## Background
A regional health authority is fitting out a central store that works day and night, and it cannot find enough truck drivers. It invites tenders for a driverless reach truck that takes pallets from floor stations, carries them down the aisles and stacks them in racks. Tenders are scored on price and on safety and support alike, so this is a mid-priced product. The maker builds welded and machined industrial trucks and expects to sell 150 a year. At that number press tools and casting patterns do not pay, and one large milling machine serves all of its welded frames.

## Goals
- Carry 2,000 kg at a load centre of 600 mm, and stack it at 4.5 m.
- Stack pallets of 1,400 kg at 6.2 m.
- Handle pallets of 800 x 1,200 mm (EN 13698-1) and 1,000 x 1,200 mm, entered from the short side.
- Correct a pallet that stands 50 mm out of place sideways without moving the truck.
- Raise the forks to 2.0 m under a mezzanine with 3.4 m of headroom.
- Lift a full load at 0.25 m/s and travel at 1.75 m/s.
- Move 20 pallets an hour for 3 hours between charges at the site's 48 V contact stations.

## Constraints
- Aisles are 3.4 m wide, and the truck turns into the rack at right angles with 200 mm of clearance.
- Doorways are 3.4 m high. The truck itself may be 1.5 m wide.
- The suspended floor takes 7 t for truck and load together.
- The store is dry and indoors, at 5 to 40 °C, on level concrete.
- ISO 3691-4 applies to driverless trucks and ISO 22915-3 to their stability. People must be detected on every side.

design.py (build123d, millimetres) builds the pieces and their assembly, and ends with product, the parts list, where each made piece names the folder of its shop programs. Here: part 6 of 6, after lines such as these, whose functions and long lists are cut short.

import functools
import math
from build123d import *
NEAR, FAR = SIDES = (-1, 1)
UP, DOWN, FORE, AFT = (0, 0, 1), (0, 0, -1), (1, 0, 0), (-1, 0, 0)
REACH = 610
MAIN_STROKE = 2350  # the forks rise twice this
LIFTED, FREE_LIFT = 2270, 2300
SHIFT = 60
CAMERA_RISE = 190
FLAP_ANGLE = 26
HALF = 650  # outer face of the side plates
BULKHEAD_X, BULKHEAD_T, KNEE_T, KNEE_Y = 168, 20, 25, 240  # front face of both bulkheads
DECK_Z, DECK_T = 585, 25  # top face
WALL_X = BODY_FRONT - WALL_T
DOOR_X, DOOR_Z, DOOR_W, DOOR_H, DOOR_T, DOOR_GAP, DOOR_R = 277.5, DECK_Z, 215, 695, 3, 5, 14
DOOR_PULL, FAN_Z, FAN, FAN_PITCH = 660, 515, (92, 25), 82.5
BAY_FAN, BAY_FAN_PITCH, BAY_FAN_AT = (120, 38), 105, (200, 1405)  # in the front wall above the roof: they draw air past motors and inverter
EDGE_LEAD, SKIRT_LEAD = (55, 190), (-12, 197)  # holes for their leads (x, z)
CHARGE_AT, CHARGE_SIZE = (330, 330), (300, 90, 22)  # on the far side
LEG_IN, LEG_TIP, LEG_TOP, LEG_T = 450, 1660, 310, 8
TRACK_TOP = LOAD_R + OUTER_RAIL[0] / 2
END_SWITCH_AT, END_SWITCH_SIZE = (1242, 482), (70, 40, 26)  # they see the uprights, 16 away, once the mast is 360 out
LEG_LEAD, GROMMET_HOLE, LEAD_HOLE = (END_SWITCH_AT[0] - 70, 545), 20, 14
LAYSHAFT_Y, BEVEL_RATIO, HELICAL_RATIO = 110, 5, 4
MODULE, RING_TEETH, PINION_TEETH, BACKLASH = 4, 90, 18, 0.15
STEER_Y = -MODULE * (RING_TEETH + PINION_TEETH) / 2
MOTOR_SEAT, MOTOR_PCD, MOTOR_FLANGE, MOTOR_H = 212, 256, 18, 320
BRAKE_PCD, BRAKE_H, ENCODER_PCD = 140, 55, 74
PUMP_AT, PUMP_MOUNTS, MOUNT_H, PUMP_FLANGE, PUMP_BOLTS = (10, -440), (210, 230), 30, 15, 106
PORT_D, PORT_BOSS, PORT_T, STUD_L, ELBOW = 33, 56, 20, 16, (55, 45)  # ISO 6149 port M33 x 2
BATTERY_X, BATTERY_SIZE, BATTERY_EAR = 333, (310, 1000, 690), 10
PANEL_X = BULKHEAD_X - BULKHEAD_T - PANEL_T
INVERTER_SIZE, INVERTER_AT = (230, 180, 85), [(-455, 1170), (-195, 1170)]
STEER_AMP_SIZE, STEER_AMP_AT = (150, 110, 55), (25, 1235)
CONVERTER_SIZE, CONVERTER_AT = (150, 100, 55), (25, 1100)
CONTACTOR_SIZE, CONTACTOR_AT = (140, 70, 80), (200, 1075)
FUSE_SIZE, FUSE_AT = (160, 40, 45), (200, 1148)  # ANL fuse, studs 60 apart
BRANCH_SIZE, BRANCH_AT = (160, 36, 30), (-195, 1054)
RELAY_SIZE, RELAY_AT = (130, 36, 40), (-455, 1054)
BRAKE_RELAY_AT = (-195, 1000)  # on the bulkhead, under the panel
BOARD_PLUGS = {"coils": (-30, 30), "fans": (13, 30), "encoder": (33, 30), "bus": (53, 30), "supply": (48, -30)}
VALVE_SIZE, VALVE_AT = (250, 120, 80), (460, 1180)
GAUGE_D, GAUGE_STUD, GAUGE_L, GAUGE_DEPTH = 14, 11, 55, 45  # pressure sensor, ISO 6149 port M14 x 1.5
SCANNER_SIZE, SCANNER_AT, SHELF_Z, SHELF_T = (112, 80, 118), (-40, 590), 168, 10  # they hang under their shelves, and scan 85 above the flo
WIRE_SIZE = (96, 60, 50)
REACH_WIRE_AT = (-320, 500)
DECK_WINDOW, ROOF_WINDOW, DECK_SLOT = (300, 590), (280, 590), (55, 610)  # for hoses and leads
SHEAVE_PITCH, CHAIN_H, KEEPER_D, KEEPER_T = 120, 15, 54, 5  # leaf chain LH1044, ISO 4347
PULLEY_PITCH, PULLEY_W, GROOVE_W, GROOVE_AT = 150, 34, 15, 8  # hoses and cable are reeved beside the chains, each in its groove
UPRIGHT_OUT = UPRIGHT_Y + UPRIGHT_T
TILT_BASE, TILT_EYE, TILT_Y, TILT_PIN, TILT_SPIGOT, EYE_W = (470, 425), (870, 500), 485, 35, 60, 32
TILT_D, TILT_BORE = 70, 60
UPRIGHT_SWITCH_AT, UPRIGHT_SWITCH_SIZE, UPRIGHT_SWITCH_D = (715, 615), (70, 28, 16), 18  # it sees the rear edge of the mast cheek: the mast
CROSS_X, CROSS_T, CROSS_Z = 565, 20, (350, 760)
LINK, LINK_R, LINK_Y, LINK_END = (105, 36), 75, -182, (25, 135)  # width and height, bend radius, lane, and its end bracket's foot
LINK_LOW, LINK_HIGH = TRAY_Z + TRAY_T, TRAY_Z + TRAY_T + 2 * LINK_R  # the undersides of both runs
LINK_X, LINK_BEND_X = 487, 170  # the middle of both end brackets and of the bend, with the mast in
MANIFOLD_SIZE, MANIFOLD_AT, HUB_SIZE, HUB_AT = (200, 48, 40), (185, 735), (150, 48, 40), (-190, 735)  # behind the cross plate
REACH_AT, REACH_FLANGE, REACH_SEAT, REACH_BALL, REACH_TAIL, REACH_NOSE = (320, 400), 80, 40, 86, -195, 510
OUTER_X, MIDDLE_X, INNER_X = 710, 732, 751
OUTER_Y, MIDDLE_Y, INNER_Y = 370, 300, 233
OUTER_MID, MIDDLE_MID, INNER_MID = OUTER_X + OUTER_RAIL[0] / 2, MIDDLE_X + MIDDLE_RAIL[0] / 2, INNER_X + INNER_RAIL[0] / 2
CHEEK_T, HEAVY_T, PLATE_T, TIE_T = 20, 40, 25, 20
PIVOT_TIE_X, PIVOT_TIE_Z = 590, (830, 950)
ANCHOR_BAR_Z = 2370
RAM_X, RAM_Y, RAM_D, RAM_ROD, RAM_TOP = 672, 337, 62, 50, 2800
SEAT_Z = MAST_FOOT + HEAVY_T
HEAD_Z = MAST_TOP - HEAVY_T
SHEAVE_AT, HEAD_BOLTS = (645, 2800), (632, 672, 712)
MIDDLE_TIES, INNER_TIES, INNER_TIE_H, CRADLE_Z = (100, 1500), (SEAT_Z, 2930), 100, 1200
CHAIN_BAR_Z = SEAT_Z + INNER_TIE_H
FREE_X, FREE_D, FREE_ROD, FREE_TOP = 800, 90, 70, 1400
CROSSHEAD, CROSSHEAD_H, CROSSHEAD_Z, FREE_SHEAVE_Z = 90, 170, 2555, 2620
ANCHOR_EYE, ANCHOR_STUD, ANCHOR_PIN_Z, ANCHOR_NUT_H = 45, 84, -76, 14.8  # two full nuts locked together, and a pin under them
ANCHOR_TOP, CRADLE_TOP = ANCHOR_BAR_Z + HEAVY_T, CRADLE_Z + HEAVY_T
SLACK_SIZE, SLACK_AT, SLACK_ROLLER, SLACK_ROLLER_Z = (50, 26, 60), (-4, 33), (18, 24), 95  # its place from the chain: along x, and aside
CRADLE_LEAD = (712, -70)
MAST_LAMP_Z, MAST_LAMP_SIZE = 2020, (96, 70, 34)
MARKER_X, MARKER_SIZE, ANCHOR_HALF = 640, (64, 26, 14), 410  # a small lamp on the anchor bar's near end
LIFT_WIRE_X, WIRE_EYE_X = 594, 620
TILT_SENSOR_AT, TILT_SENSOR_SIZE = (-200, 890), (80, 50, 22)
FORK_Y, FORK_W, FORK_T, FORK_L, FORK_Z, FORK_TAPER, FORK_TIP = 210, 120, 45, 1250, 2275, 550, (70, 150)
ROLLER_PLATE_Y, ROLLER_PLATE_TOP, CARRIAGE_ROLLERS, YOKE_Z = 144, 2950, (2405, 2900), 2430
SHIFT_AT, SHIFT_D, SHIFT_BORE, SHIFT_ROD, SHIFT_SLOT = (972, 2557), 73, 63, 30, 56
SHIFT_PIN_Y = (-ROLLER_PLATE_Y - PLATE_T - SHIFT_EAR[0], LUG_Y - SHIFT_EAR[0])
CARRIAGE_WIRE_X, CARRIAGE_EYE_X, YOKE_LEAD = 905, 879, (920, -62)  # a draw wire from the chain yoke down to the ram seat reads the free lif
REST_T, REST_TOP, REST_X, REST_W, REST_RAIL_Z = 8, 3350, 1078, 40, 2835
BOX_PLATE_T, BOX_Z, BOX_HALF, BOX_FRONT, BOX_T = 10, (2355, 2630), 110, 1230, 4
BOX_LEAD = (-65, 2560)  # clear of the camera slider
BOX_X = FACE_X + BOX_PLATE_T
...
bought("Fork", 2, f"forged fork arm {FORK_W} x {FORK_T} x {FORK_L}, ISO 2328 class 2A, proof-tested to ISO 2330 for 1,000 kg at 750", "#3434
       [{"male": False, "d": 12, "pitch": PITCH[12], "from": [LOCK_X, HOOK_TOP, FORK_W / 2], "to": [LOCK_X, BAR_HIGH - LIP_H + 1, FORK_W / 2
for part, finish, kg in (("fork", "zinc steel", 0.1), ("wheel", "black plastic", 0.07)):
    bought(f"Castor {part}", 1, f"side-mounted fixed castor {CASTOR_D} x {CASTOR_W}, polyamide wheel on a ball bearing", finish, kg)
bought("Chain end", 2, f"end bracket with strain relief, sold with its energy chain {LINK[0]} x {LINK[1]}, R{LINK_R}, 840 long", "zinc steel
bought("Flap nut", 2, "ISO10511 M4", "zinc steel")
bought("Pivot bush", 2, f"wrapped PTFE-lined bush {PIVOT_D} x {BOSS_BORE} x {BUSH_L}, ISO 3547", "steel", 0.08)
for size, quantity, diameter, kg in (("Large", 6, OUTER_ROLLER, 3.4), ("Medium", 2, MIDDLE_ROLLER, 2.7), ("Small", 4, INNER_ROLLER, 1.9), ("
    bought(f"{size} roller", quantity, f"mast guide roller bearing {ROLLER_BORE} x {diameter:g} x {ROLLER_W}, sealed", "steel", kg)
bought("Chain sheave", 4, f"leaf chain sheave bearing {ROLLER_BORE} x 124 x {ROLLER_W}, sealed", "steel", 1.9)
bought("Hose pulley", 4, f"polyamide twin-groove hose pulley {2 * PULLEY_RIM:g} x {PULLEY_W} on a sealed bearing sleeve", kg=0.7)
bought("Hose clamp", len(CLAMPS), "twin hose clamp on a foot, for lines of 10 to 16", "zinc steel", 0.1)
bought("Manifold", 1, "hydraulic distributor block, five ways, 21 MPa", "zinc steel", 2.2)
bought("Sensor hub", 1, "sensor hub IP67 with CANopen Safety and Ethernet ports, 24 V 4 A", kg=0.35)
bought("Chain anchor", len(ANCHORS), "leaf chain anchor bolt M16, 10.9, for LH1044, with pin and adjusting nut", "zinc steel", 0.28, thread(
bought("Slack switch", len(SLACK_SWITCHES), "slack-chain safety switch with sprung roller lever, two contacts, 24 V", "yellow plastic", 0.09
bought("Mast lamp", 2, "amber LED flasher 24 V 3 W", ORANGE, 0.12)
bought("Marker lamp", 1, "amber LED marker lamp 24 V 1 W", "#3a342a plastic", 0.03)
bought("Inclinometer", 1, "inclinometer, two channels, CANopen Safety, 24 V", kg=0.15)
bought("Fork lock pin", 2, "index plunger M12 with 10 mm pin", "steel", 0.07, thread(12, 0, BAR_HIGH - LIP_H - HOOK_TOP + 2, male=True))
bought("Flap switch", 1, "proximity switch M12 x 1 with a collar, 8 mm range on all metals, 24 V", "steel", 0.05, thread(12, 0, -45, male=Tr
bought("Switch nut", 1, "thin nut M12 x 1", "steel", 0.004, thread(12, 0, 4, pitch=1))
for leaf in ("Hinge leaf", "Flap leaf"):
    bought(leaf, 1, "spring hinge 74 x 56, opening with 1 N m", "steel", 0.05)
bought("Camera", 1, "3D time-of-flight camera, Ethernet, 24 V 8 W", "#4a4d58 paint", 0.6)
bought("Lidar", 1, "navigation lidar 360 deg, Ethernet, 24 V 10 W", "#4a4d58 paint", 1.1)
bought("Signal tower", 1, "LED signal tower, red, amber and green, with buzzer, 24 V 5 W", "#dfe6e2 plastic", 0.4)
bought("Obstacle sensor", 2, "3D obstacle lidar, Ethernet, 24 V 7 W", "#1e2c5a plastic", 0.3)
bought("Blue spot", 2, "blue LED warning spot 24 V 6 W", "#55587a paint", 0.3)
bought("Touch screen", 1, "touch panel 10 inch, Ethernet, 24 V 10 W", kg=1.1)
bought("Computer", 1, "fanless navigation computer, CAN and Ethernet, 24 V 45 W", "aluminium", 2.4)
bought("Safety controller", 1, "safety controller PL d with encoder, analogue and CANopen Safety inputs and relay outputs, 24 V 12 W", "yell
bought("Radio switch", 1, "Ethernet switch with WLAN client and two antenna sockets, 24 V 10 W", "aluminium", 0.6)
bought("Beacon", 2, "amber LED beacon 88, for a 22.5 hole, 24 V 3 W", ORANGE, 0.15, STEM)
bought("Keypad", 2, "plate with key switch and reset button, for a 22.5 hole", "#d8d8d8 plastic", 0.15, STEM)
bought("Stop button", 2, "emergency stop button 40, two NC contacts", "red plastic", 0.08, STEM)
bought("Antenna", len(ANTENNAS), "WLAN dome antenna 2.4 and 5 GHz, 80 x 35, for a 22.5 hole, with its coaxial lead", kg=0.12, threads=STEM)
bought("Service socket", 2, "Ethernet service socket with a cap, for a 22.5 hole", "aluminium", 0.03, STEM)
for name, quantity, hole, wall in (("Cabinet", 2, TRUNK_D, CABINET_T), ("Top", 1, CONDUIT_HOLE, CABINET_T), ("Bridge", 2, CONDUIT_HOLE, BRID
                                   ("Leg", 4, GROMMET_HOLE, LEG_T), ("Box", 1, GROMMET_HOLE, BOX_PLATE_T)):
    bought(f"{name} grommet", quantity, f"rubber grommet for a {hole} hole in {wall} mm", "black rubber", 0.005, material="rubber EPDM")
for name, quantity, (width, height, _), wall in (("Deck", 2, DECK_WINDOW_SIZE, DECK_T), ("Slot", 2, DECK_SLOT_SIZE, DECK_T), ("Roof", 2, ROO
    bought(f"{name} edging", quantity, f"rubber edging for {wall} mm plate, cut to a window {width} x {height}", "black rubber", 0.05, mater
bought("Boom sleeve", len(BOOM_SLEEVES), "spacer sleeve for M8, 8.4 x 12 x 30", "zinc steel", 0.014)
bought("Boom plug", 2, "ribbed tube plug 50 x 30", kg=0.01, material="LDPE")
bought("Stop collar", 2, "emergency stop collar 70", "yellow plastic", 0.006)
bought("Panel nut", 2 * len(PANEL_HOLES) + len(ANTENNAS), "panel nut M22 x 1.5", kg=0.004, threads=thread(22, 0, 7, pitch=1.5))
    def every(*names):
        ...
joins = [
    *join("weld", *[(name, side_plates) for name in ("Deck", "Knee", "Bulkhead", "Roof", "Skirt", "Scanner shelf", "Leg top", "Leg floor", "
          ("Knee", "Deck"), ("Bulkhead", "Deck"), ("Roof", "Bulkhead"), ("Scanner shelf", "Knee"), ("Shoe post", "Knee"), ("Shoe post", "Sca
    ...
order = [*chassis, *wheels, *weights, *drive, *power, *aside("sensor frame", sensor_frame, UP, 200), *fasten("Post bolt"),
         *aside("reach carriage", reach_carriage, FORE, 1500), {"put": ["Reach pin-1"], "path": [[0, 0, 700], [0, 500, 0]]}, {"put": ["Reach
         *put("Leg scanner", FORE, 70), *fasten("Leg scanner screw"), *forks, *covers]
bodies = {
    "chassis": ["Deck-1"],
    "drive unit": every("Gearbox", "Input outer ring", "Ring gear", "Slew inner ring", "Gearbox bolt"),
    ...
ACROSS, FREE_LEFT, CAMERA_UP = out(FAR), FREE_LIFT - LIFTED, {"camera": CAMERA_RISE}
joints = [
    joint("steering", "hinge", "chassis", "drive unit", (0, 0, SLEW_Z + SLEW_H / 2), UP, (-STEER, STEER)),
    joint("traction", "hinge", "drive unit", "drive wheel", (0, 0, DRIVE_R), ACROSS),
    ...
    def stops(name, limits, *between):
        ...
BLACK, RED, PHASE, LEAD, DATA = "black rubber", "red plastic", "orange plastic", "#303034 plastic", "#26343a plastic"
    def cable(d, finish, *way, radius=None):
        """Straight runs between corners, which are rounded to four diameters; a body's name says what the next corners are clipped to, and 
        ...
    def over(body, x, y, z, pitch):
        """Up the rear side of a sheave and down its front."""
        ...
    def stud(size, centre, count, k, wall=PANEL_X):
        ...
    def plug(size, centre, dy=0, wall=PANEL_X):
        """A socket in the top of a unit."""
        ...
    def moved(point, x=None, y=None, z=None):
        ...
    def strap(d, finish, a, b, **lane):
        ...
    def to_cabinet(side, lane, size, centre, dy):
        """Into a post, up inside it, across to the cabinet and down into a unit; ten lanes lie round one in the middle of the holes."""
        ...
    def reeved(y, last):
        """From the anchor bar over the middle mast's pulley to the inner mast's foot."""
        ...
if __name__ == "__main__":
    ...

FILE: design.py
    def to_carriage(y, inner_y):
        """On from there, up the inner mast and over the crosshead's pulley."""
        low = CHAIN_BAR_Z + (38 if abs(y) > MAST_LANE else 54)
        return reeved(y, [(DROP_X, inner_y, low), (FREE_X - 10, inner_y, low), (RISE_X, inner_y, CRADLE_Z - 100), (RISE_X, inner_y, CRADLE_TOP + 40),
                          "crosshead", (FREE_X - PULLEY_PITCH / 2, inner_y, FREE_SHEAVE_Z - 30), *over("crosshead", FREE_X, inner_y, FREE_SHEAVE_Z, PULLEY_PITCH),
                          "fork carriage", 45, (FEED_X, inner_y, FEED_LOW)])

    def round_the_bend(y):
        """Aft along the energy chain's lower run, and forward along its upper one."""
        return [(LINK_BEND_X - LINK_R, y, LINK_LOW + LINK[1] / 2), "reach carriage", (LINK_BEND_X - LINK_R, y, LINK_HIGH + LINK[1] / 2)]

    def reach_loop(lane, start, end):
        """From start across the tray into the energy chain, and out of it up to end."""
        y, low, high = LINK_Y + LINK_LANES[lane], LINK_LOW + LINK[1] / 2, LINK_HIGH + LINK[1] / 2
        return [start, (RISER_X + 8, start[1] * 0.25 + y * 0.75 if start[1] > 0 else start[1], low + 12 * lane * (start[1] > 0)), (RISER_X + 8, y, low), *round_the_bend(y), (RISER_X + 2, y, high), *end]

    RISER_X, BAY_Y, SLOT_Y, UNDER_DECK = CROSS_X - 20, DECK_WINDOW[1] - 16, DECK_SLOT[1] + 4, 480
    LINK_LANES = (39, 26, 13, 0, -15, -30, -41)  # four hoses DN6, one DN10, the trunk and the safety bus
    MANIFOLD_LOW, MANIFOLD_TOP = (MANIFOLD_AT[1] + way * MANIFOLD_SIZE[1] / 2 for way in SIDES)
    MAST_LANES, CARRIAGE_LANES = (MAST_LANE + GROOVE_AT, MAST_LANE - GROOVE_AT), (FREE_LANE - GROOVE_AT, FREE_LANE + GROOVE_AT)

    chains = [cable(CHAIN_H, "blackened steel", low, Vector(ANCHORS[k][0]) + (0, 0, ANCHOR_EYE), *over(sheave, x, ANCHORS[k][0][1], z, SHEAVE_PITCH), high, Vector(ANCHORS[k + 2][0]) + (0, 0, ANCHOR_EYE), radius=SHEAVE_PITCH / 2)
              for first_anchor, low, sheave, high, (x, z) in ((0, "outer mast", "middle mast", "inner mast", SHEAVE_AT), (4, "inner mast", "crosshead", "fork carriage", (FREE_X, FREE_SHEAVE_Z)))
              for k in (first_anchor, first_anchor + 1)]
    draw_wires = [cable(1, "steel", (BULKHEAD_X + WIRE_SIZE[2], *REACH_WIRE_AT), "reach carriage", (CROSS_X, *REACH_WIRE_AT)),
                  cable(1, "steel", "outer mast", (WIRE_EYE_X, 0, ANCHOR_TOP + WIRE_SIZE[2]), "middle mast", (WIRE_EYE_X, 0, HEAD_Z)),
                  cable(1, "steel", "fork carriage", (CARRIAGE_EYE_X, 0, YOKE_Z - WIRE_SIZE[2]), "inner mast", (CARRIAGE_EYE_X, 0, SEAT_Z))]

    energy_chain = [cable(6, "black plastic", (LINK_X - LINK_END[0] / 2, y, LINK_LOW + LINK[1] / 2), *round_the_bend(y), (LINK_X - LINK_END[0] / 2, y, LINK_HIGH + LINK[1] / 2), radius=LINK_R)
                    for side in SIDES for y in [LINK_Y + side * (LINK[0] / 2 - 3)]]

    def valve_port(k):
        return (PANEL_X - 35, VALVE_AT[0] + 96 - 24 * k, VALVE_AT[1] + VALVE_SIZE[1] / 2)

    def down_the_bay(k):
        x = DECK_WINDOW[0] - 78 + 22 * k
        return [valve_port(k), moved(valve_port(k), z=1385), (x, BAY_Y, 1385), (x, BAY_Y, UNDER_DECK)]

    def tilt_port(side, along):
        return tuple((TILT_CYLINDERS[side > 0] * Pos(-TILT_D / 2, 0, along)).position)

    OUTLET, PUMP_OUT, PUMP_IN = (tuple(place.position) for place in (TANK_BOSSES[0] * Pos(ELBOW[0], 0, PORT_T + ELBOW[1]), *[PUMP * Pos(0, side * 75, -95) for side in SIDES]))
    RETURN, RETURN_X, RETURN_Y = tuple((FILTER * Pos(0, 55, 32)).position), 128, 600
    REACH_PORTS = [(x, REACH_AT[0], REACH_AT[1] + 31.5) for x in (REACH_TAIL + 30, REACH_NOSE - 40)]
    hoses = [
        cable(32, BLACK, OUTLET, moved(OUTLET, x=62), moved(OUTLET, x=230, y=90), moved(PUMP_IN, x=230, y=-110), moved(PUMP_IN, y=-320), PUMP_IN),  # suction, DN25
        cable(19, BLACK, PUMP_OUT, moved(PUMP_OUT, y=-DECK_SLOT[1]), moved(PUMP_OUT, y=-DECK_SLOT[1], z=1392), moved(valve_port(8), z=1392), valve_port(8), radius=58),  # pressure, DN12
        cable(22, BLACK, valve_port(7), moved(valve_port(7), z=1320), (RETURN_X, RETURN_Y, 1320), moved(RETURN, x=RETURN_X, y=RETURN_Y), moved(RETURN, x=RETURN_X), RETURN, radius=70),  # return, DN16
        cable(11, BLACK, valve_port(6), moved(valve_port(6), z=1290), (DECK_SLOT[0] + 45, SLOT_Y, 1290), (DECK_SLOT[0] + 45, SLOT_Y, 500), moved(REACH_PORTS[0], z=500), REACH_PORTS[0]),  # reach out
        cable(11, BLACK, *down_the_bay(5), (345, 400, UNDER_DECK), moved(REACH_PORTS[1], z=500), REACH_PORTS[1]),  # reach in
        *[cable(15 if k == 4 else 11, BLACK, *down_the_bay(k), *reach_loop(k, (DECK_WINDOW[0] - 50 + 22 * k, 240, UNDER_DECK), [(RISER_X + 2, lane, z), (RISER_X, y, z), (RISER_X, y, MANIFOLD_LOW)]), radius=LINK_R)
          for k in range(5) for lane, y, z in [(LINK_Y + LINK_LANES[k], 240 - 22 * k, 572 + 16 * k)]],  # shift, tilt and lift to the manifold
        *[cable(11, BLACK, "reach carriage", (RISER_X - 8 * k, MANIFOLD_AT[0] + side * (76 - 12 * k), MANIFOLD_LOW), (RISER_X - 8 * k - 14, MANIFOLD_AT[0] + side * (76 - 12 * k), 650 - 30 * k),
                (RISER_X - 8 * k - 6, side * TILT_Y, 620 - 50 * k), f"{name} tilt barrel", port)
          for side, name in zip(SIDES, ("near", "far")) for k, port in enumerate(tilt_port(side, along) for along in TILT_PORTS)],
        *[cable(14, BLACK, "reach carriage", (RISER_X, MANIFOLD_AT[0] + side * 72, MANIFOLD_TOP), (RISER_X - 15, MANIFOLD_AT[0] + side * 72, 850),
                "outer mast", (RISER_X, side * RAM_Y, 1010), (RAM_X - RAM_D / 2, side * RAM_Y, 1010)) for side in SIDES],  # main rams
        cable(15, BLACK, "reach carriage", (RISER_X, MANIFOLD_AT[0] - 40, MANIFOLD_TOP), (RISER_X, MANIFOLD_AT[0] - 40, 960), *reeved(-MAST_LANES[0], [(DROP_X, 0, CHAIN_BAR_Z + 38), (FREE_X - FREE_D / 2, 0, CHAIN_BAR_Z + 38)]),
              radius=PULLEY_PITCH / 2),  # free-lift ram, DN10
        *[cable(11, BLACK, "reach carriage", (RISER_X, y, MANIFOLD_TOP), (RISER_X, y, 880), *to_carriage(y, inner_y), (end_x, end, FEED_LOW), (SHIFT_AT[0] - 22, end, SHIFT_AT[1] - 29), radius=PULLEY_PITCH / 2)
          for y, inner_y, end_x, port in zip(MAST_LANES, CARRIAGE_LANES, (945, 940), SHIFT_PORTS) for end in [SHIFT_PIN_Y[0] + port]]]  # side shift

    # 48 V, battery 300 Ah, 250 A while lifting and 450 A peak: its socket behind the near door is the disconnect, and takes a service battery that runs the mast out when the truck's own has failed.
    # Fuse 355 A, then the contactor, then both inverters on 70 mm2, and through a 40 A fuse the steering controller on 6 mm2. Charge contacts, 200 A, go to the battery's BMS, which keeps them dead until the truck has docked.
    # Key feed, 48 V 10 A, from ahead of the contactor through the key relay: it keeps the logic of all three drives alive through a stop, and charges their capacitors through 22 ohm across the contactor,
    # which closes only once the drives report 90% of the battery's voltage.
    # 24 V, converter 20 A, fed through a 15 A fuse from behind the main one and turned on by the near key switch: key relay, both bay fans, computer, safety controller, radio switch and screen in the cabinet,
    # and the sensor hub on the reach carriage. Each 24 V lead has both its cores.
    # Inverter 1: pump motor and its speed sensor. Inverter 2: traction motor, encoder, and through the brake relay the brake. Steering controller: servo and its encoder.
    # Valve board: eight coils, each in a current loop of its own, two door fans, reach encoder. Radio switch: both antennas, lidar, obstacle sensors, service sockets, hub.
    # Sensor hub: main-lift encoder, the main chains' slack switches, inclinometer, upright switch, mast and marker lamps; and over the pulleys the free-lift encoder, the free chains' slack switches,
    # the ram and shift sensors, camera and flap switch.
    # Safety controller: both rear scanners and both leg scanners, contact edges, end switches, stop buttons, keypads, beacons, tower and spots; speed from the motor encoder's second output, steering angle from the servo's,
    # lift pressure from the pressure sensor, and over a safety bus of its own from the hub the slack switches, the inclinometer and the forks' height: free-lift encoder plus twice the main-lift one, each in two channels.
    # It switches the scanners' fields with speed and steering, holds the truck to 0.3 m/s with the forks above 500, stops the lift at an overload, and stops the lowering when a slack switch opens.
    # With the forks above 3 m it shuts the valves once the mast leans more than 0.5 degrees forward, and after a reset lets it only tilt back.
    # Its relays feed the contactor's coil, the valve board, the drives' torque-off inputs and both coils of the brake relay, so that a stop takes the power off every drive, shuts every valve, and opens both poles
    # of the brake's coil whatever the inverter does. It reads the brake relay's feedback contact before each start.
    # CAN runs from the computer to the battery, both inverters, the steering controller and the valve board; the torque-off loop and the key feed go on from drive to drive in the same cable.
    PUMP_INVERTER, DRIVE_INVERTER = ([stud(INVERTER_SIZE, centre, 5, k) for k in range(5)] for centre in INVERTER_AT)  # B+, B-, U, V, W
    STEERING, CONVERTER = [stud(STEER_AMP_SIZE, STEER_AMP_AT, 5, k) for k in range(5)], [stud(CONVERTER_SIZE, CONVERTER_AT, 4, k) for k in range(4)]  # the latter: B+, B-, enable, 24 V
    BRANCH, RELAY = [stud(BRANCH_SIZE, BRANCH_AT, 6, k) for k in range(6)], [stud(RELAY_SIZE, RELAY_AT, 4, k) for k in range(4)]  # the latter: B+, pre-charge, coil, key feed
    CONTACTOR, FUSE = [stud(CONTACTOR_SIZE, CONTACTOR_AT, 2, k) for k in range(2)], [stud(FUSE_SIZE, FUSE_AT, 2, k) for k in range(2)]
    SOCKET_Y = BATTERY_SIZE[1] / 2 + 35
    power_cables = [
        *[cable(16, finish, (BATTERY_X, -SOCKET_Y, z), (BATTERY_X, -588, z), (70, -588, z), (x, -560, z + 95), moved(end, x=x), end)
          for finish, z, x, end in ((RED, 965, -85, FUSE[1]), (BLACK, 930, -60, PUMP_INVERTER[1]))],
        strap(16, RED, FUSE[0], CONTACTOR[1], x=-15), strap(16, RED, CONTACTOR[0], DRIVE_INVERTER[0], x=-35), strap(16, RED, DRIVE_INVERTER[0], PUMP_INVERTER[0], x=-105), strap(16, BLACK, DRIVE_INVERTER[1], PUMP_INVERTER[1], x=-122),
        *[cable(14, PHASE, start, moved(start, x=-24 - 16 * k), (x - 28 * k, y, 1040), (x - 28 * k, y, z))
          for studs, x, y, z in ((DRIVE_INVERTER, 28, 122, DECK_Z + MOTOR_H - 70), (PUMP_INVERTER, PUMP_AT[0] + 28, PUMP_AT[1] + 124, DECK_Z + MOUNT_H + 300)) for k, start in enumerate(studs[2:])],
        strap(6, RED, CONTACTOR[0], BRANCH[0], x=10), strap(6, RED, BRANCH[1], STEERING[0], x=24), strap(6, BLACK, DRIVE_INVERTER[1], STEERING[1], x=0),
        strap(5, RED, FUSE[0], BRANCH[2], x=18), strap(5, RED, BRANCH[3], CONVERTER[0], x=45), strap(5, BLACK, DRIVE_INVERTER[1], CONVERTER[1], x=16),
        strap(4, RED, BRANCH[2], BRANCH[4], x=80), strap(4, RED, BRANCH[5], RELAY[0], x=68), strap(4, RED, RELAY[1], PUMP_INVERTER[0], x=22), strap(4, LEAD, CONVERTER[3], RELAY[2], x=58),
        cable(4, RED, RELAY[3], moved(RELAY[3], x=70), (70, -578, RELAY[3][2]), (70, -578, 1282), moved(plug(INVERTER_SIZE, INVERTER_AT[0], -50), z=1282), plug(INVERTER_SIZE, INVERTER_AT[0], -50)),
        *[cable(d, finish, start, moved(start, x=-140), (-140, STEER_Y + dy, 1000), (0, STEER_Y + dy, 1000), (0, STEER_Y + dy, DECK_Z + 315)) for d, finish, start, dy in ((10, PHASE, STEERING[2], 12), (6, DATA, STEERING[4], -12))],
        *[cable(14, finish, (x, HALF, CHARGE_AT[1] + 12), (x, 598, CHARGE_AT[1] + 12), (x, 598, DECK_Z + 190), (x, SOCKET_Y, DECK_Z + 190)) for finish, x in ((RED, 343), (BLACK, 361))]]

    def drive_plug(k, dy):
        return plug(INVERTER_SIZE, INVERTER_AT[k], dy)

    def on_board(name, z, dy=0):
        """From a plug of the valve board aft, and on to that height."""
        start = tuple((BOARD * Pos(*BOARD_PLUGS[name], 10)).position + (0, dy, 0))
        return [start, moved(start, x=80), moved(start, x=80, z=z)]

    def to_safety(side, lane):
        return to_cabinet(side, lane, SAFETY_SIZE, SAFETY_AT, side * (2 + 9 * lane))

    def up_the_slot(side, k):
        x = DECK_SLOT[0] - 10 + 12 * k
        return [(x, side * SLOT_Y, 330), (x, side * SLOT_Y, 1420), *to_safety(side, k + 1)]

    def along_the_leg(side, v):
        """Inside a leg to its rear grommet, and up through the battery bay."""
        y, rear, bay = side * (LEG_LEAD[1] + v), 2 * LEG_MID - LEG_LEAD[0], side * (BAY_Y + v)
        return [(rear, y, 270), (rear, y, 380), (385, bay, 470), (385, bay, 640), (rear + 5, bay, 1250), (rear + 5, bay, 1400), (240, side * (480 + v), 1425)]

    ENCODER_Z, GAUGE_END = DECK_Z + MOTOR_H + BRAKE_H + 25, tuple((VALVES * GAUGE_PORT * Pos(0, 0, GAUGE_L)).position)
    RELAY_COILS, BRAKE_OUT, BRAKE_IN = (stud(RELAY_SIZE, BRAKE_RELAY_AT, 3, k, BULKHEAD_X - BULKHEAD_T) for k in reversed(range(3)))
    BRAKE_END = (-82, 0, DECK_Z + MOTOR_H + 35)
    chassis_leads = [
        cable(6, LEAD, drive_plug(1, 85), moved(drive_plug(1, 85), z=1295), (-125, drive_plug(1, 85)[1], 1230), (-148, 0, ENCODER_Z + 170), (-148, 0, ENCODER_Z), (-29, 0, ENCODER_Z)),
        cable(6, LEAD, drive_plug(1, 95), moved(drive_plug(1, 95), z=1280), (104, -68, 1280), (104, -68, 1010), moved(BRAKE_IN, x=60, y=-110), moved(BRAKE_IN, x=60), BRAKE_IN),  # brake feed
        cable(6, LEAD, BRAKE_OUT, moved(BRAKE_OUT, x=40), (40, -140, 975), (-120, -140, 960), moved(BRAKE_END, x=-120), BRAKE_END),
        cable(6, LEAD, RELAY_COILS, moved(RELAY_COILS, x=60), (100, -325, 1010), (100, -325, 1400), *to_safety(NEAR, 9)),  # both coils of the brake relay, and its feedback
        cable(6, LEAD, drive_plug(0, -20), moved(drive_plug(0, -20), z=1295), (-50, -475, 1280), (-50, -475, DECK_Z + MOUNT_H + 380)),
        strap(6, DATA, drive_plug(0, 60), drive_plug(1, -60), z=1295), strap(6, DATA, drive_plug(1, 30), plug(STEER_AMP_SIZE, STEER_AMP_AT, -40), z=1318),
        cable(6, DATA, *on_board("bus", 1318), moved(plug(STEER_AMP_SIZE, STEER_AMP_AT, 40), z=1318), plug(STEER_AMP_SIZE, STEER_AMP_AT, 40)),
        cable(6, DATA, drive_plug(0, 20), moved(drive_plug(0, 20), z=TRUNK_LOW), *to_cabinet(NEAR, 10, COMPUTER_SIZE, COMPUTER_AT, -40)),
        cable(8, LEAD, CONVERTER[3], moved(CONVERTER[3], x=-20), (-20, CONVERTER[3][1], 1420), *to_cabinet(FAR, 0, COMPUTER_SIZE, COMPUTER_AT, 60)),
        cable(5, LEAD, CONVERTER[2], moved(CONVERTER[2], x=-32), moved(CONVERTER[2], x=-32, z=1425), *to_safety(NEAR, 6)[:4], (0, -380, KEYPAD_Z + 6), (0, 35 - CABINET_HALF, KEYPAD_Z + 6)),  # key switch
        cable(7, LEAD, *on_board("supply", 1410), *to_safety(FAR, 3)),
        cable(6, LEAD, plug(STEER_AMP_SIZE, STEER_AMP_AT), moved(plug(STEER_AMP_SIZE, STEER_AMP_AT), z=1435), *to_safety(FAR, 6)),  # torque off
        cable(6, DATA, (BATTERY_X - 28, -SOCKET_Y, 975), (BATTERY_X - 28, -565, 975), (200, -565, 995), (100, -565, 995), (100, -585, 1040), (100, -585, 1295), moved(drive_plug(0, -70), z=1295), drive_plug(0, -70)),
        cable(7, LEAD, (PANEL_X - 45, CONTACTOR_AT[0] - CONTACTOR_SIZE[0] / 2 + 16, CONTACTOR_AT[1]), (PANEL_X - 45, 112, CONTACTOR_AT[1]), (PANEL_X - 45, 112, 1400), *to_safety(FAR, 5)),
        cable(6, DATA, (0, 29, ENCODER_Z), (0, 70, ENCODER_Z), (-20, 70, 1430), *to_safety(FAR, 8)),  # speed
        cable(6, DATA, (0, STEER_Y - 35, DECK_Z + 298), (0, STEER_Y - 70, DECK_Z + 298), (-75, STEER_Y - 70, 990), (-75, STEER_Y - 70, 1300), (40, STEER_Y - 70, 1430), *to_safety(NEAR, 8)),  # steering angle
        cable(5, LEAD, GAUGE_END, moved(GAUGE_END, y=GAUGE_END[1] - 20), (GAUGE_END[0], GAUGE_END[1] - 20, 1415), *to_safety(FAR, 9)),  # lift pressure
        *[cable(4, LEAD, CONVERTER[3], moved(CONVERTER[3], x=30), (30, CONVERTER[3][1], 1375 + 5 * side), (WALL_X - 19, y, 1375 + 5 * side), (WALL_X - 19, side * (BAY_FAN_AT[0] - BAY_FAN[0] / 2), 1375 + 5 * side))
          for side in SIDES for y in [side * (BAY_FAN_AT[0] - BAY_FAN[0] / 2 - 30)]],
        cable(9, LEAD, *on_board("coils", 1335), (40, VALVE_AT[0] - 78, 1335), (40, VALVE_AT[0] - 78, VALVE_AT[1] + 46)),
        *[cable(4, LEAD, *on_board("fans", 1350, 4 * side), (DOOR_X, side * SLOT_Y, 1350), (DOOR_X, side * SLOT_Y, 1230), (DOOR_X, side * 632, 1180), (DOOR_X, side * 632, DOOR_Z + FAN_Z + 46))
          for side in SIDES],
        cable(5, DATA, (BULKHEAD_X + 25, REACH_WIRE_AT[0], REACH_WIRE_AT[1] + 30), (BULKHEAD_X + 25, REACH_WIRE_AT[0], 552), (230, -BAY_Y, 540), (230, -BAY_Y, 1370), *on_board("encoder", 1370)[::-1]),
        *[cable(6, LEAD, (SCANNER_AT[0] + 40, side * SLOT_Y, SHELF_Z - 30), (DECK_SLOT[0] - 10, side * SLOT_Y, SHELF_Z - 30), *up_the_slot(side, 0)) for side in SIDES],
        *[cable(5, LEAD, (EDGE_LEAD[0], side * HALF, EDGE_LEAD[1]), (EDGE_LEAD[0], side * SLOT_Y, EDGE_LEAD[1]), *up_the_slot(side, 1)) for side in SIDES],
        cable(5, LEAD, (SKIRT_LEAD[0], -HALF, SKIRT_LEAD[1]), (SKIRT_LEAD[0], -SLOT_Y - 8, SKIRT_LEAD[1]), (DECK_SLOT[0] + 14, -SLOT_Y - 8, 250), *up_the_slot(NEAR, 2)),
        *[cable(5, LEAD, (END_SWITCH_AT[0] - 19, side * END_SWITCH_AT[1], LEG_TOP + 20), (LEG_LEAD[0], y, LEG_TOP + 24), (LEG_LEAD[0], y, 270), *along_the_leg(side, 3), *to_safety(side, 4))
          for side in SIDES for y in [side * (LEG_LEAD[1] + 3)]],
        *[cable(6, LEAD, start, moved(start, z=TRACK_TOP + 20), moved(start, x=1560, z=TRACK_TOP + 4), moved(start, x=1280, z=TRACK_TOP + 4), (1100, side * (LEG_LEAD[1] - 3), 270),
                *along_the_leg(side, -3), *to_safety(side, 7)) for side, scanner in zip(SIDES, LEG_SCANNERS) for start in [tuple(scanner.position)]]]

    def hub_plug(k, way=1):
        return (RISER_X, HUB_AT[0] - 50 + 20 * k, HUB_AT[1] + way * HUB_SIZE[1] / 2)

    def slack_plug(k, height):
        return tuple(SLACK_SWITCHES[k].position + (16 - SLACK_SIZE[0] / 2, 0, height))

    MAIN_LOOP_X = 535
    SPLITTER = (BOX_X + 45, *BOX_LEAD)  # a moulded three-way joint
    mast_leads = [
        *[cable(d, LEAD, *start[::-1], (200, -POST_Y, TRUNK_LOW), (x, -BAY_Y, 1400), LINK_R, (x, -BAY_Y, UNDER_DECK), *reach_loop(lane, (x, -285 - 12 * k, UNDER_DECK), [moved(end, z=600), end]))
          for k, (d, lane, x, start, end) in enumerate(((10, 5, 300, to_cabinet(NEAR, 0, RADIO_SIZE, RADIO_AT, -35), hub_plug(2, -1)), (6, 6, 315, to_safety(NEAR, 5), hub_plug(1, -1))))],  # trunk and safety bus
        cable(4, LEAD, "reach carriage", hub_plug(0, -1), moved(hub_plug(0), z=680), (RISER_X, -UPRIGHT_OUT - 9, 680), (620, -UPRIGHT_OUT - 9, UPRIGHT_SWITCH_AT[1] + 40),
              (UPRIGHT_SWITCH_AT[0], -UPRIGHT_OUT - 9, UPRIGHT_SWITCH_AT[1] + 40), (UPRIGHT_SWITCH_AT[0], -UPRIGHT_OUT - 9, UPRIGHT_SWITCH_AT[1] + UPRIGHT_SWITCH_SIZE[1] / 2)),
        cable(4, LEAD, "outer mast", *[(x, -y, ANCHOR_TOP + 12) for x, y in ((LIFT_WIRE_X - WIRE_SIZE[1] / 2, 20), (545, 20), (545, 330), (590, ANCHOR_HALF + 7), (MARKER_X, ANCHOR_HALF + 7))],
              (MARKER_X, -ANCHOR_HALF - 7, ANCHOR_BAR_Z + (HEAVY_T + MARKER_SIZE[1]) / 2)),
        cable(5, DATA, "reach carriage", hub_plug(4), moved(hub_plug(4), z=980), "outer mast", (HOSE_X - 49, -178, 1060), (HOSE_X, -190, 1200), (HOSE_X, -190, ANCHOR_BAR_Z - 90), (HOSE_X - 4, -150, ANCHOR_BAR_Z - 20),
              (HOSE_X - 4, -150, ANCHOR_TOP + 28), (LIFT_WIRE_X, -80, ANCHOR_TOP + 28), (LIFT_WIRE_X, -32, ANCHOR_TOP + 28)),
        cable(5, DATA, "reach carriage", hub_plug(3), moved(hub_plug(3), z=790), "outer mast", (PIVOT_TIE_X - 12, TILT_SENSOR_AT[0] + 10, 830), (PIVOT_TIE_X - 12, TILT_SENSOR_AT[0] + 10, TILT_SENSOR_AT[1] - 25)),
        *[cable(5, LEAD, "reach carriage", start, moved(start, z=980), "outer mast", (RISER_X + 10, side * (OUTER_Y + 12), 1130), (OUTER_X - 8, side * (OUTER_Y + 12), 1130),
                (OUTER_X - 8, side * (OUTER_Y + 12), MAST_LAMP_Z - 20), (OUTER_MID - 32, side * (OUTER_Y + 12), MAST_LAMP_Z - 20)) for side, start in zip(SIDES, (hub_plug(0), hub_plug(5)))],
        cable(10, LEAD, "reach carriage", hub_plug(2), moved(hub_plug(2), z=880), *to_carriage(-MAST_LANES[1], -CARRIAGE_LANES[1]), (*YOKE_LEAD, FEED_LOW), (*YOKE_LEAD, 2607), (1022, -135, 2607),
              "forks", (1022, *BOX_LEAD), SPLITTER, radius=PULLEY_PITCH / 2),
        cable(6, DATA, "forks", SPLITTER, (BOX_X + 80, -40, SPLITTER[2]), (BOX_X + 80, -40, 2440), "camera", (BOX_X + 36, -20, CAMERA_Z + 90), (BOX_X + 36, -20, CAMERA_Z + CAMERA_SIZE[1] / 2)),
        cable(4, LEAD, "forks", SPLITTER, (BOX_X + 80, 0, FLAP_SENSOR_Z), (BOX_FRONT - 45, 0, FLAP_SENSOR_Z)),
        cable(4, LEAD, "inner mast", (RISE_X, -CARRIAGE_LANES[1], CRADLE_Z - 100), (FREE_X, -FREE_D / 2, CRADLE_Z - 100)),
        cable(4, LEAD, "fork carriage", (*YOKE_LEAD, SHIFT_AT[1]), (SHIFT_AT[0] - SHIFT_D / 2, YOKE_LEAD[1], SHIFT_AT[1])),
        cable(5, DATA, "fork carriage", (*YOKE_LEAD, SHIFT_AT[1] - 30), (*YOKE_LEAD, YOKE_Z - 28), (YOKE_LEAD[0], 16 - WIRE_SIZE[0] / 2, YOKE_Z - 28)),  # free-lift encoder
        cable(4, LEAD, "reach carriage", hub_plug(4.5), moved(hub_plug(4.5), z=980), "outer mast", (HOSE_X - 49, -166, 1060), (HOSE_X, -178, 1200), (HOSE_X, -178, ANCHOR_BAR_Z - 130), (HOSE_X, -178, ANCHOR_BAR_Z - 35),
              (MAIN_LOOP_X, -178, ANCHOR_BAR_Z - 35), moved(slack_plug(0, 30), x=MAIN_LOOP_X, y=-178), moved(slack_plug(0, 30), x=MAIN_LOOP_X), slack_plug(0, 30)),
        cable(4, LEAD, "inner mast", (RISE_X, -CARRIAGE_LANES[1], CRADLE_Z - 60), (*CRADLE_LEAD, CRADLE_Z - 60), (*CRADLE_LEAD, CRADLE_TOP + 30), moved(slack_plug(2, 30), x=CRADLE_LEAD[0]), slack_plug(2, 30)),
        *[cable(4, LEAD, body, a, moved(a, x=x), moved(b, x=x), b) for body, k, x in (("outer mast", 0, MAIN_LOOP_X), ("inner mast", 2, 702)) for a, b in [(slack_plug(k, 48), slack_plug(k + 1, 48))]]]

    def in_cabinet(size, centre, dy):
        return plug(size, centre, dy, CABINET_WALL)

    def safety_stud(k):
        return (CABINET_WALL - SAFETY_SIZE[2] - 14, SAFETY_AT[0] + (k - 2.5) * (SAFETY_SIZE[0] - 40) / 6, SAFETY_AT[1] + 16 - SAFETY_SIZE[1] / 2)

    def from_above(u, v, start):
        """From a unit in the cabinet up the conduit and into the bridge."""
        x, y = CONDUIT_AT[0] + u, CONDUIT_AT[1] + v
        return [start, moved(start, z=1815), (x, y, 1815), (x, y, CABINET_Z[1] + 42), (BRIDGE_AT[0] + u, y, BRIDGE_AT[1] - 58)]

    def through_bridge(u, v, side):
        return [(BRIDGE_AT[0] + u, CONDUIT_AT[1] + v, BRIDGE_AT[1]), (BRIDGE_AT[0] + u, -CONDUIT_AT[1] + v, BRIDGE_AT[1]), (BRIDGE_AT[0] + u, -CONDUIT_AT[1] + v, BRIDGE_AT[1] - 48)] * (side == FAR)

    STRANDS = circle(11, 6)
    cabinet_leads = [
        cable(20, BLACK, (*CONDUIT_AT, CABINET_Z[1]), *from_above(0, 0, (0, 0, 0))[3:], (BRIDGE_AT[0], CONDUIT_AT[1], BRIDGE_AT[1] - BRIDGE[1] / 2 + 4)),  # corrugated conduit
        strap(6, LEAD, in_cabinet(COMPUTER_SIZE, COMPUTER_AT, 90), in_cabinet(SAFETY_SIZE, SAFETY_AT, 0), z=1810), strap(6, DATA, in_cabinet(COMPUTER_SIZE, COMPUTER_AT, 25), in_cabinet(RADIO_SIZE, RADIO_AT, -20), z=1850),
        strap(5, LEAD, in_cabinet(COMPUTER_SIZE, COMPUTER_AT, 0), in_cabinet(RADIO_SIZE, RADIO_AT, -44), z=1858),
        cable(6, DATA, in_cabinet(RADIO_SIZE, RADIO_AT, 40), moved(in_cabinet(RADIO_SIZE, RADIO_AT, 40), z=1800), (0, RADIO_AT[0] + 40, 1800), (0, RADIO_AT[0] + 40, 1740), (SCREEN_SIZE[2] - CABINET_X - CABINET_T, RADIO_AT[0] + 40, 1740)),
        *[cable(5, LEAD, start, moved(start, x=-42), (-42, side * 300, 1570 + 10 * k), (0, side * 400, z), (0, side * (CABINET_HALF - 35), z))
          for side in SIDES for k, z in enumerate((STOP_Z, KEYPAD_Z, LAMP_Z)) for start in [safety_stud(2.5 + side * (0.5 + k))]],
        *[cable(5, DATA, start, moved(start, z=1600), (SERVICE_AT[0], side * 400, SERVICE_AT[1]), (SERVICE_AT[0], side * (CABINET_HALF - 35), SERVICE_AT[1]))
          for side in SIDES for start in [(CABINET_WALL - 25, RADIO_AT[0] + side * 15, RADIO_AT[1] - RADIO_SIZE[1] / 2)]],
        *[cable(5, BLACK, (x, y, CABINET_Z[1] - 35), (x, y, z), (x - 10, end[1], z), moved(end, x=x - 10), end)
          for (x, y), k, z in zip(ANTENNAS, (0, 1), (1780, 1795)) for end in [stud(RADIO_SIZE, RADIO_AT, 4, k, CABINET_WALL)]],  # coaxial
        cable(5, DATA, *from_above(*STRANDS[0], in_cabinet(RADIO_SIZE, RADIO_AT, 0)), (BRIDGE_AT[0] + STRANDS[0][0], CONDUIT_AT[1], BRIDGE_AT[1] + 8), (BRIDGE_AT[0], 0, BRIDGE_AT[1] + 8), tuple(LIDAR.position)),
        cable(5, LEAD, *from_above(*STRANDS[3], in_cabinet(SAFETY_SIZE, SAFETY_AT, -94)), (BRIDGE_AT[0] + STRANDS[3][0], CONDUIT_AT[1], BRIDGE_AT[1] - 6), (BRIDGE_AT[0], TOWER_Y, BRIDGE_AT[1] - 6), tuple(TOWER.position)),
        *[cable(5, DATA, *from_above(*strand, in_cabinet(RADIO_SIZE, RADIO_AT, 18 + 8 * side)), *through_bridge(*strand, side), (end.X + 5, side * 435, end.Z - 45), (end.X, side * 435, end.Z), tuple(end))
          for side, strand, dome in zip(SIDES, STRANDS[1:3], DOMES) for end in [(dome * Pos(side * 29, 0, 18)).position]],
        *[cable(4, LEAD, *from_above(*strand, in_cabinet(SAFETY_SIZE, SAFETY_AT, 94 + 3 * side)), *through_bridge(*strand, side), moved(tuple(end), y=side * 450), tuple(end))
          for side, strand, spot in zip(SIDES, STRANDS[4:], SPOTS) for end in [(spot * Pos(0, 0, 36)).position - Vector(0, side * 27, 0)]]]
    cables = [*chains, *draw_wires, *energy_chain, *hoses, *power_cables, *chassis_leads, *mast_leads, *cabinet_leads]

    product = {
        "name": "Driverless reach truck, 2 t",
        "yearly": 150,

        "pieces": pieces,
        "bodies": bodies,
        "joins": joins,
        "joints": joints,
        "stops": [*stops("reach", (0, REACH), "Reach rod-1", "Reach barrel-1"), *stops("main lift", (0, MAIN_STROKE), "Main plunger-1", "Main barrel-1"),
                  *stops("free ram", (-LIFTED / 2, FREE_LEFT / 2), "Free plunger-1", "Free barrel-1"), *stops("side shift", (-SHIFT, SHIFT), "Shift rod-1", "Shift barrel-1"),
                  *stops("camera", [0], "Camera slider-1", "Guide bush-2"), *stops("camera", [CAMERA_RISE], "Camera slider-1", "Guide bush-1"),
                  *stops("flap", [0], "Flap-1", "Hinge leaf-1"), *stops("flap", [FLAP_ANGLE], "Flap-1", "Pallet stop-1")],
        "loops": [{"between": [f"{name} tilt rod", "outer mast"], "at": [TILT_EYE[0], side * TILT_Y, TILT_EYE[1]], "axis": list(ACROSS)} for side, name in zip(SIDES, ("near", "far"))],
        "couples": [
            {"follows": "steering pinion", "drive": "steering", "ratio": -RING_TEETH / PINION_TEETH, "between": ["Steering pinion-1", "Ring gear-1"]},
            {"follows": "layshaft", "drive": "traction", "ratio": BEVEL_RATIO, "between": ["Layshaft-1", "Wheel flange-1"], "unit": True},
            {"follows": "traction rotor", "drive": "layshaft", "ratio": -HELICAL_RATIO, "between": ["Gearbox input-1", "Layshaft-1"], "unit": True},
            {"follows": "inner lift", "drive": "main lift", "ratio": 1, "cable": True},
            {"follows": "free lift", "drive": "free ram", "ratio": 2, "cable": True}],
        "rolls": {"along": list(FORE), "wheels": [["traction", "Drive tyre-1"], ["near load wheel", "Load tyre-1"], ["far load wheel", "Load tyre-2"]], "driven_by": "traction"},
        # Traction: 8 kW at 2,230 rpm is 34 N m, x 20 x 0.95. Steering: 2.4 N m x 250 x 0.9. The pump gives 35 l/min; relief is at 17 MPa, at 14 on tilt and at 12 on reach.
        # One valve feeds all three rams: the free-lift ram needs 12 MPa and moves first, the main rams need 14. The two stand as drives of their own
        # Tilt and main lift have two cylinders each: one is named, and the ratings are those of the pair
        "drives": [
            {"joint": "traction", "by": ["Traction motor-1", "Traction rotor-1"], "rated": 650, "peak": 1400, "speed": 668, "brake": True, "with": "steering"},
            {"joint": "steering", "by": ["Steering servo-1", "Steering shaft-1"], "rated": 540, "peak": 1100, "speed": 55},
            {"joint": "reach", "by": ["Reach barrel-1", "Reach rod-1"], "rated": 13900, "peak": 23500, "speed": 100, "brake": True},
            {"joint": "tilt", "by": ["Tilt barrel-1", "Tilt rod-1"], "rated": 32000, "peak": 33900, "speed": 1.5, "brake": True},
            {"joint": "main lift", "by": ["Main barrel-1", "Main plunger-1"], "rated": 63000, "peak": 66700, "speed": 150, "brake": True},
            {"joint": "free ram", "by": ["Free barrel-1", "Free plunger-1"], "rated": 62000, "peak": 65400, "speed": 150, "brake": True},
            {"joint": "side shift", "by": ["Shift barrel-1", "Shift rod-1"], "rated": 38500, "peak": 41000, "speed": 50, "brake": True}],
        # The load's centre lies 600 ahead of the closed flap. With the mast out, 2,000 kg at 5 m leaves a forward tipping slope of 5.7% (ISO 22915-3 asks 4), and of 3.2% at full forward tilt, which is therefore blocked above 3 m.
        # Above 5 m the safety controller lowers the rating, to 1,600 kg at 7 m (6.8%), and weighs the load by the lift pressure.
        # Sideways, with that load shifted and tilted back, the three wheels balance to a lean of 3.7 degrees; a shoe lands at half of it, and then holds to a slope of 13%.
        "tools": [{"on": "Fork-1", "at": [LOAD_CENTRE, 0, FORK_Z + FORK_T], "payload_kg": 2000}],
        "carries": [{"on": every("Fork"), "newtons": 19620}],
        "cables": cables,
        "order": order,
        "show": [{"move": {"traction": 120, "main lift": 500}, "seconds": 1.2},
                 {"move": {"reach": REACH, "side shift": 40, "flap": FLAP_ANGLE}, "seconds": 1.3},
                 {"move": {"main lift": 560, "tilt": -3}, "seconds": 0.6},
                 {"move": {"reach": 0, "side shift": 0, "traction": 0}, "seconds": 1.1},
                 {"move": {"main lift": 0}, "seconds": 0.8},
                 {"move": {"free ram": -925, "steering": 60}, "seconds": 1.5}],
        "spec": {"grams": 3846000, "size": [None, None, REST_TOP], "volts": 48, "ip": 20},
    }
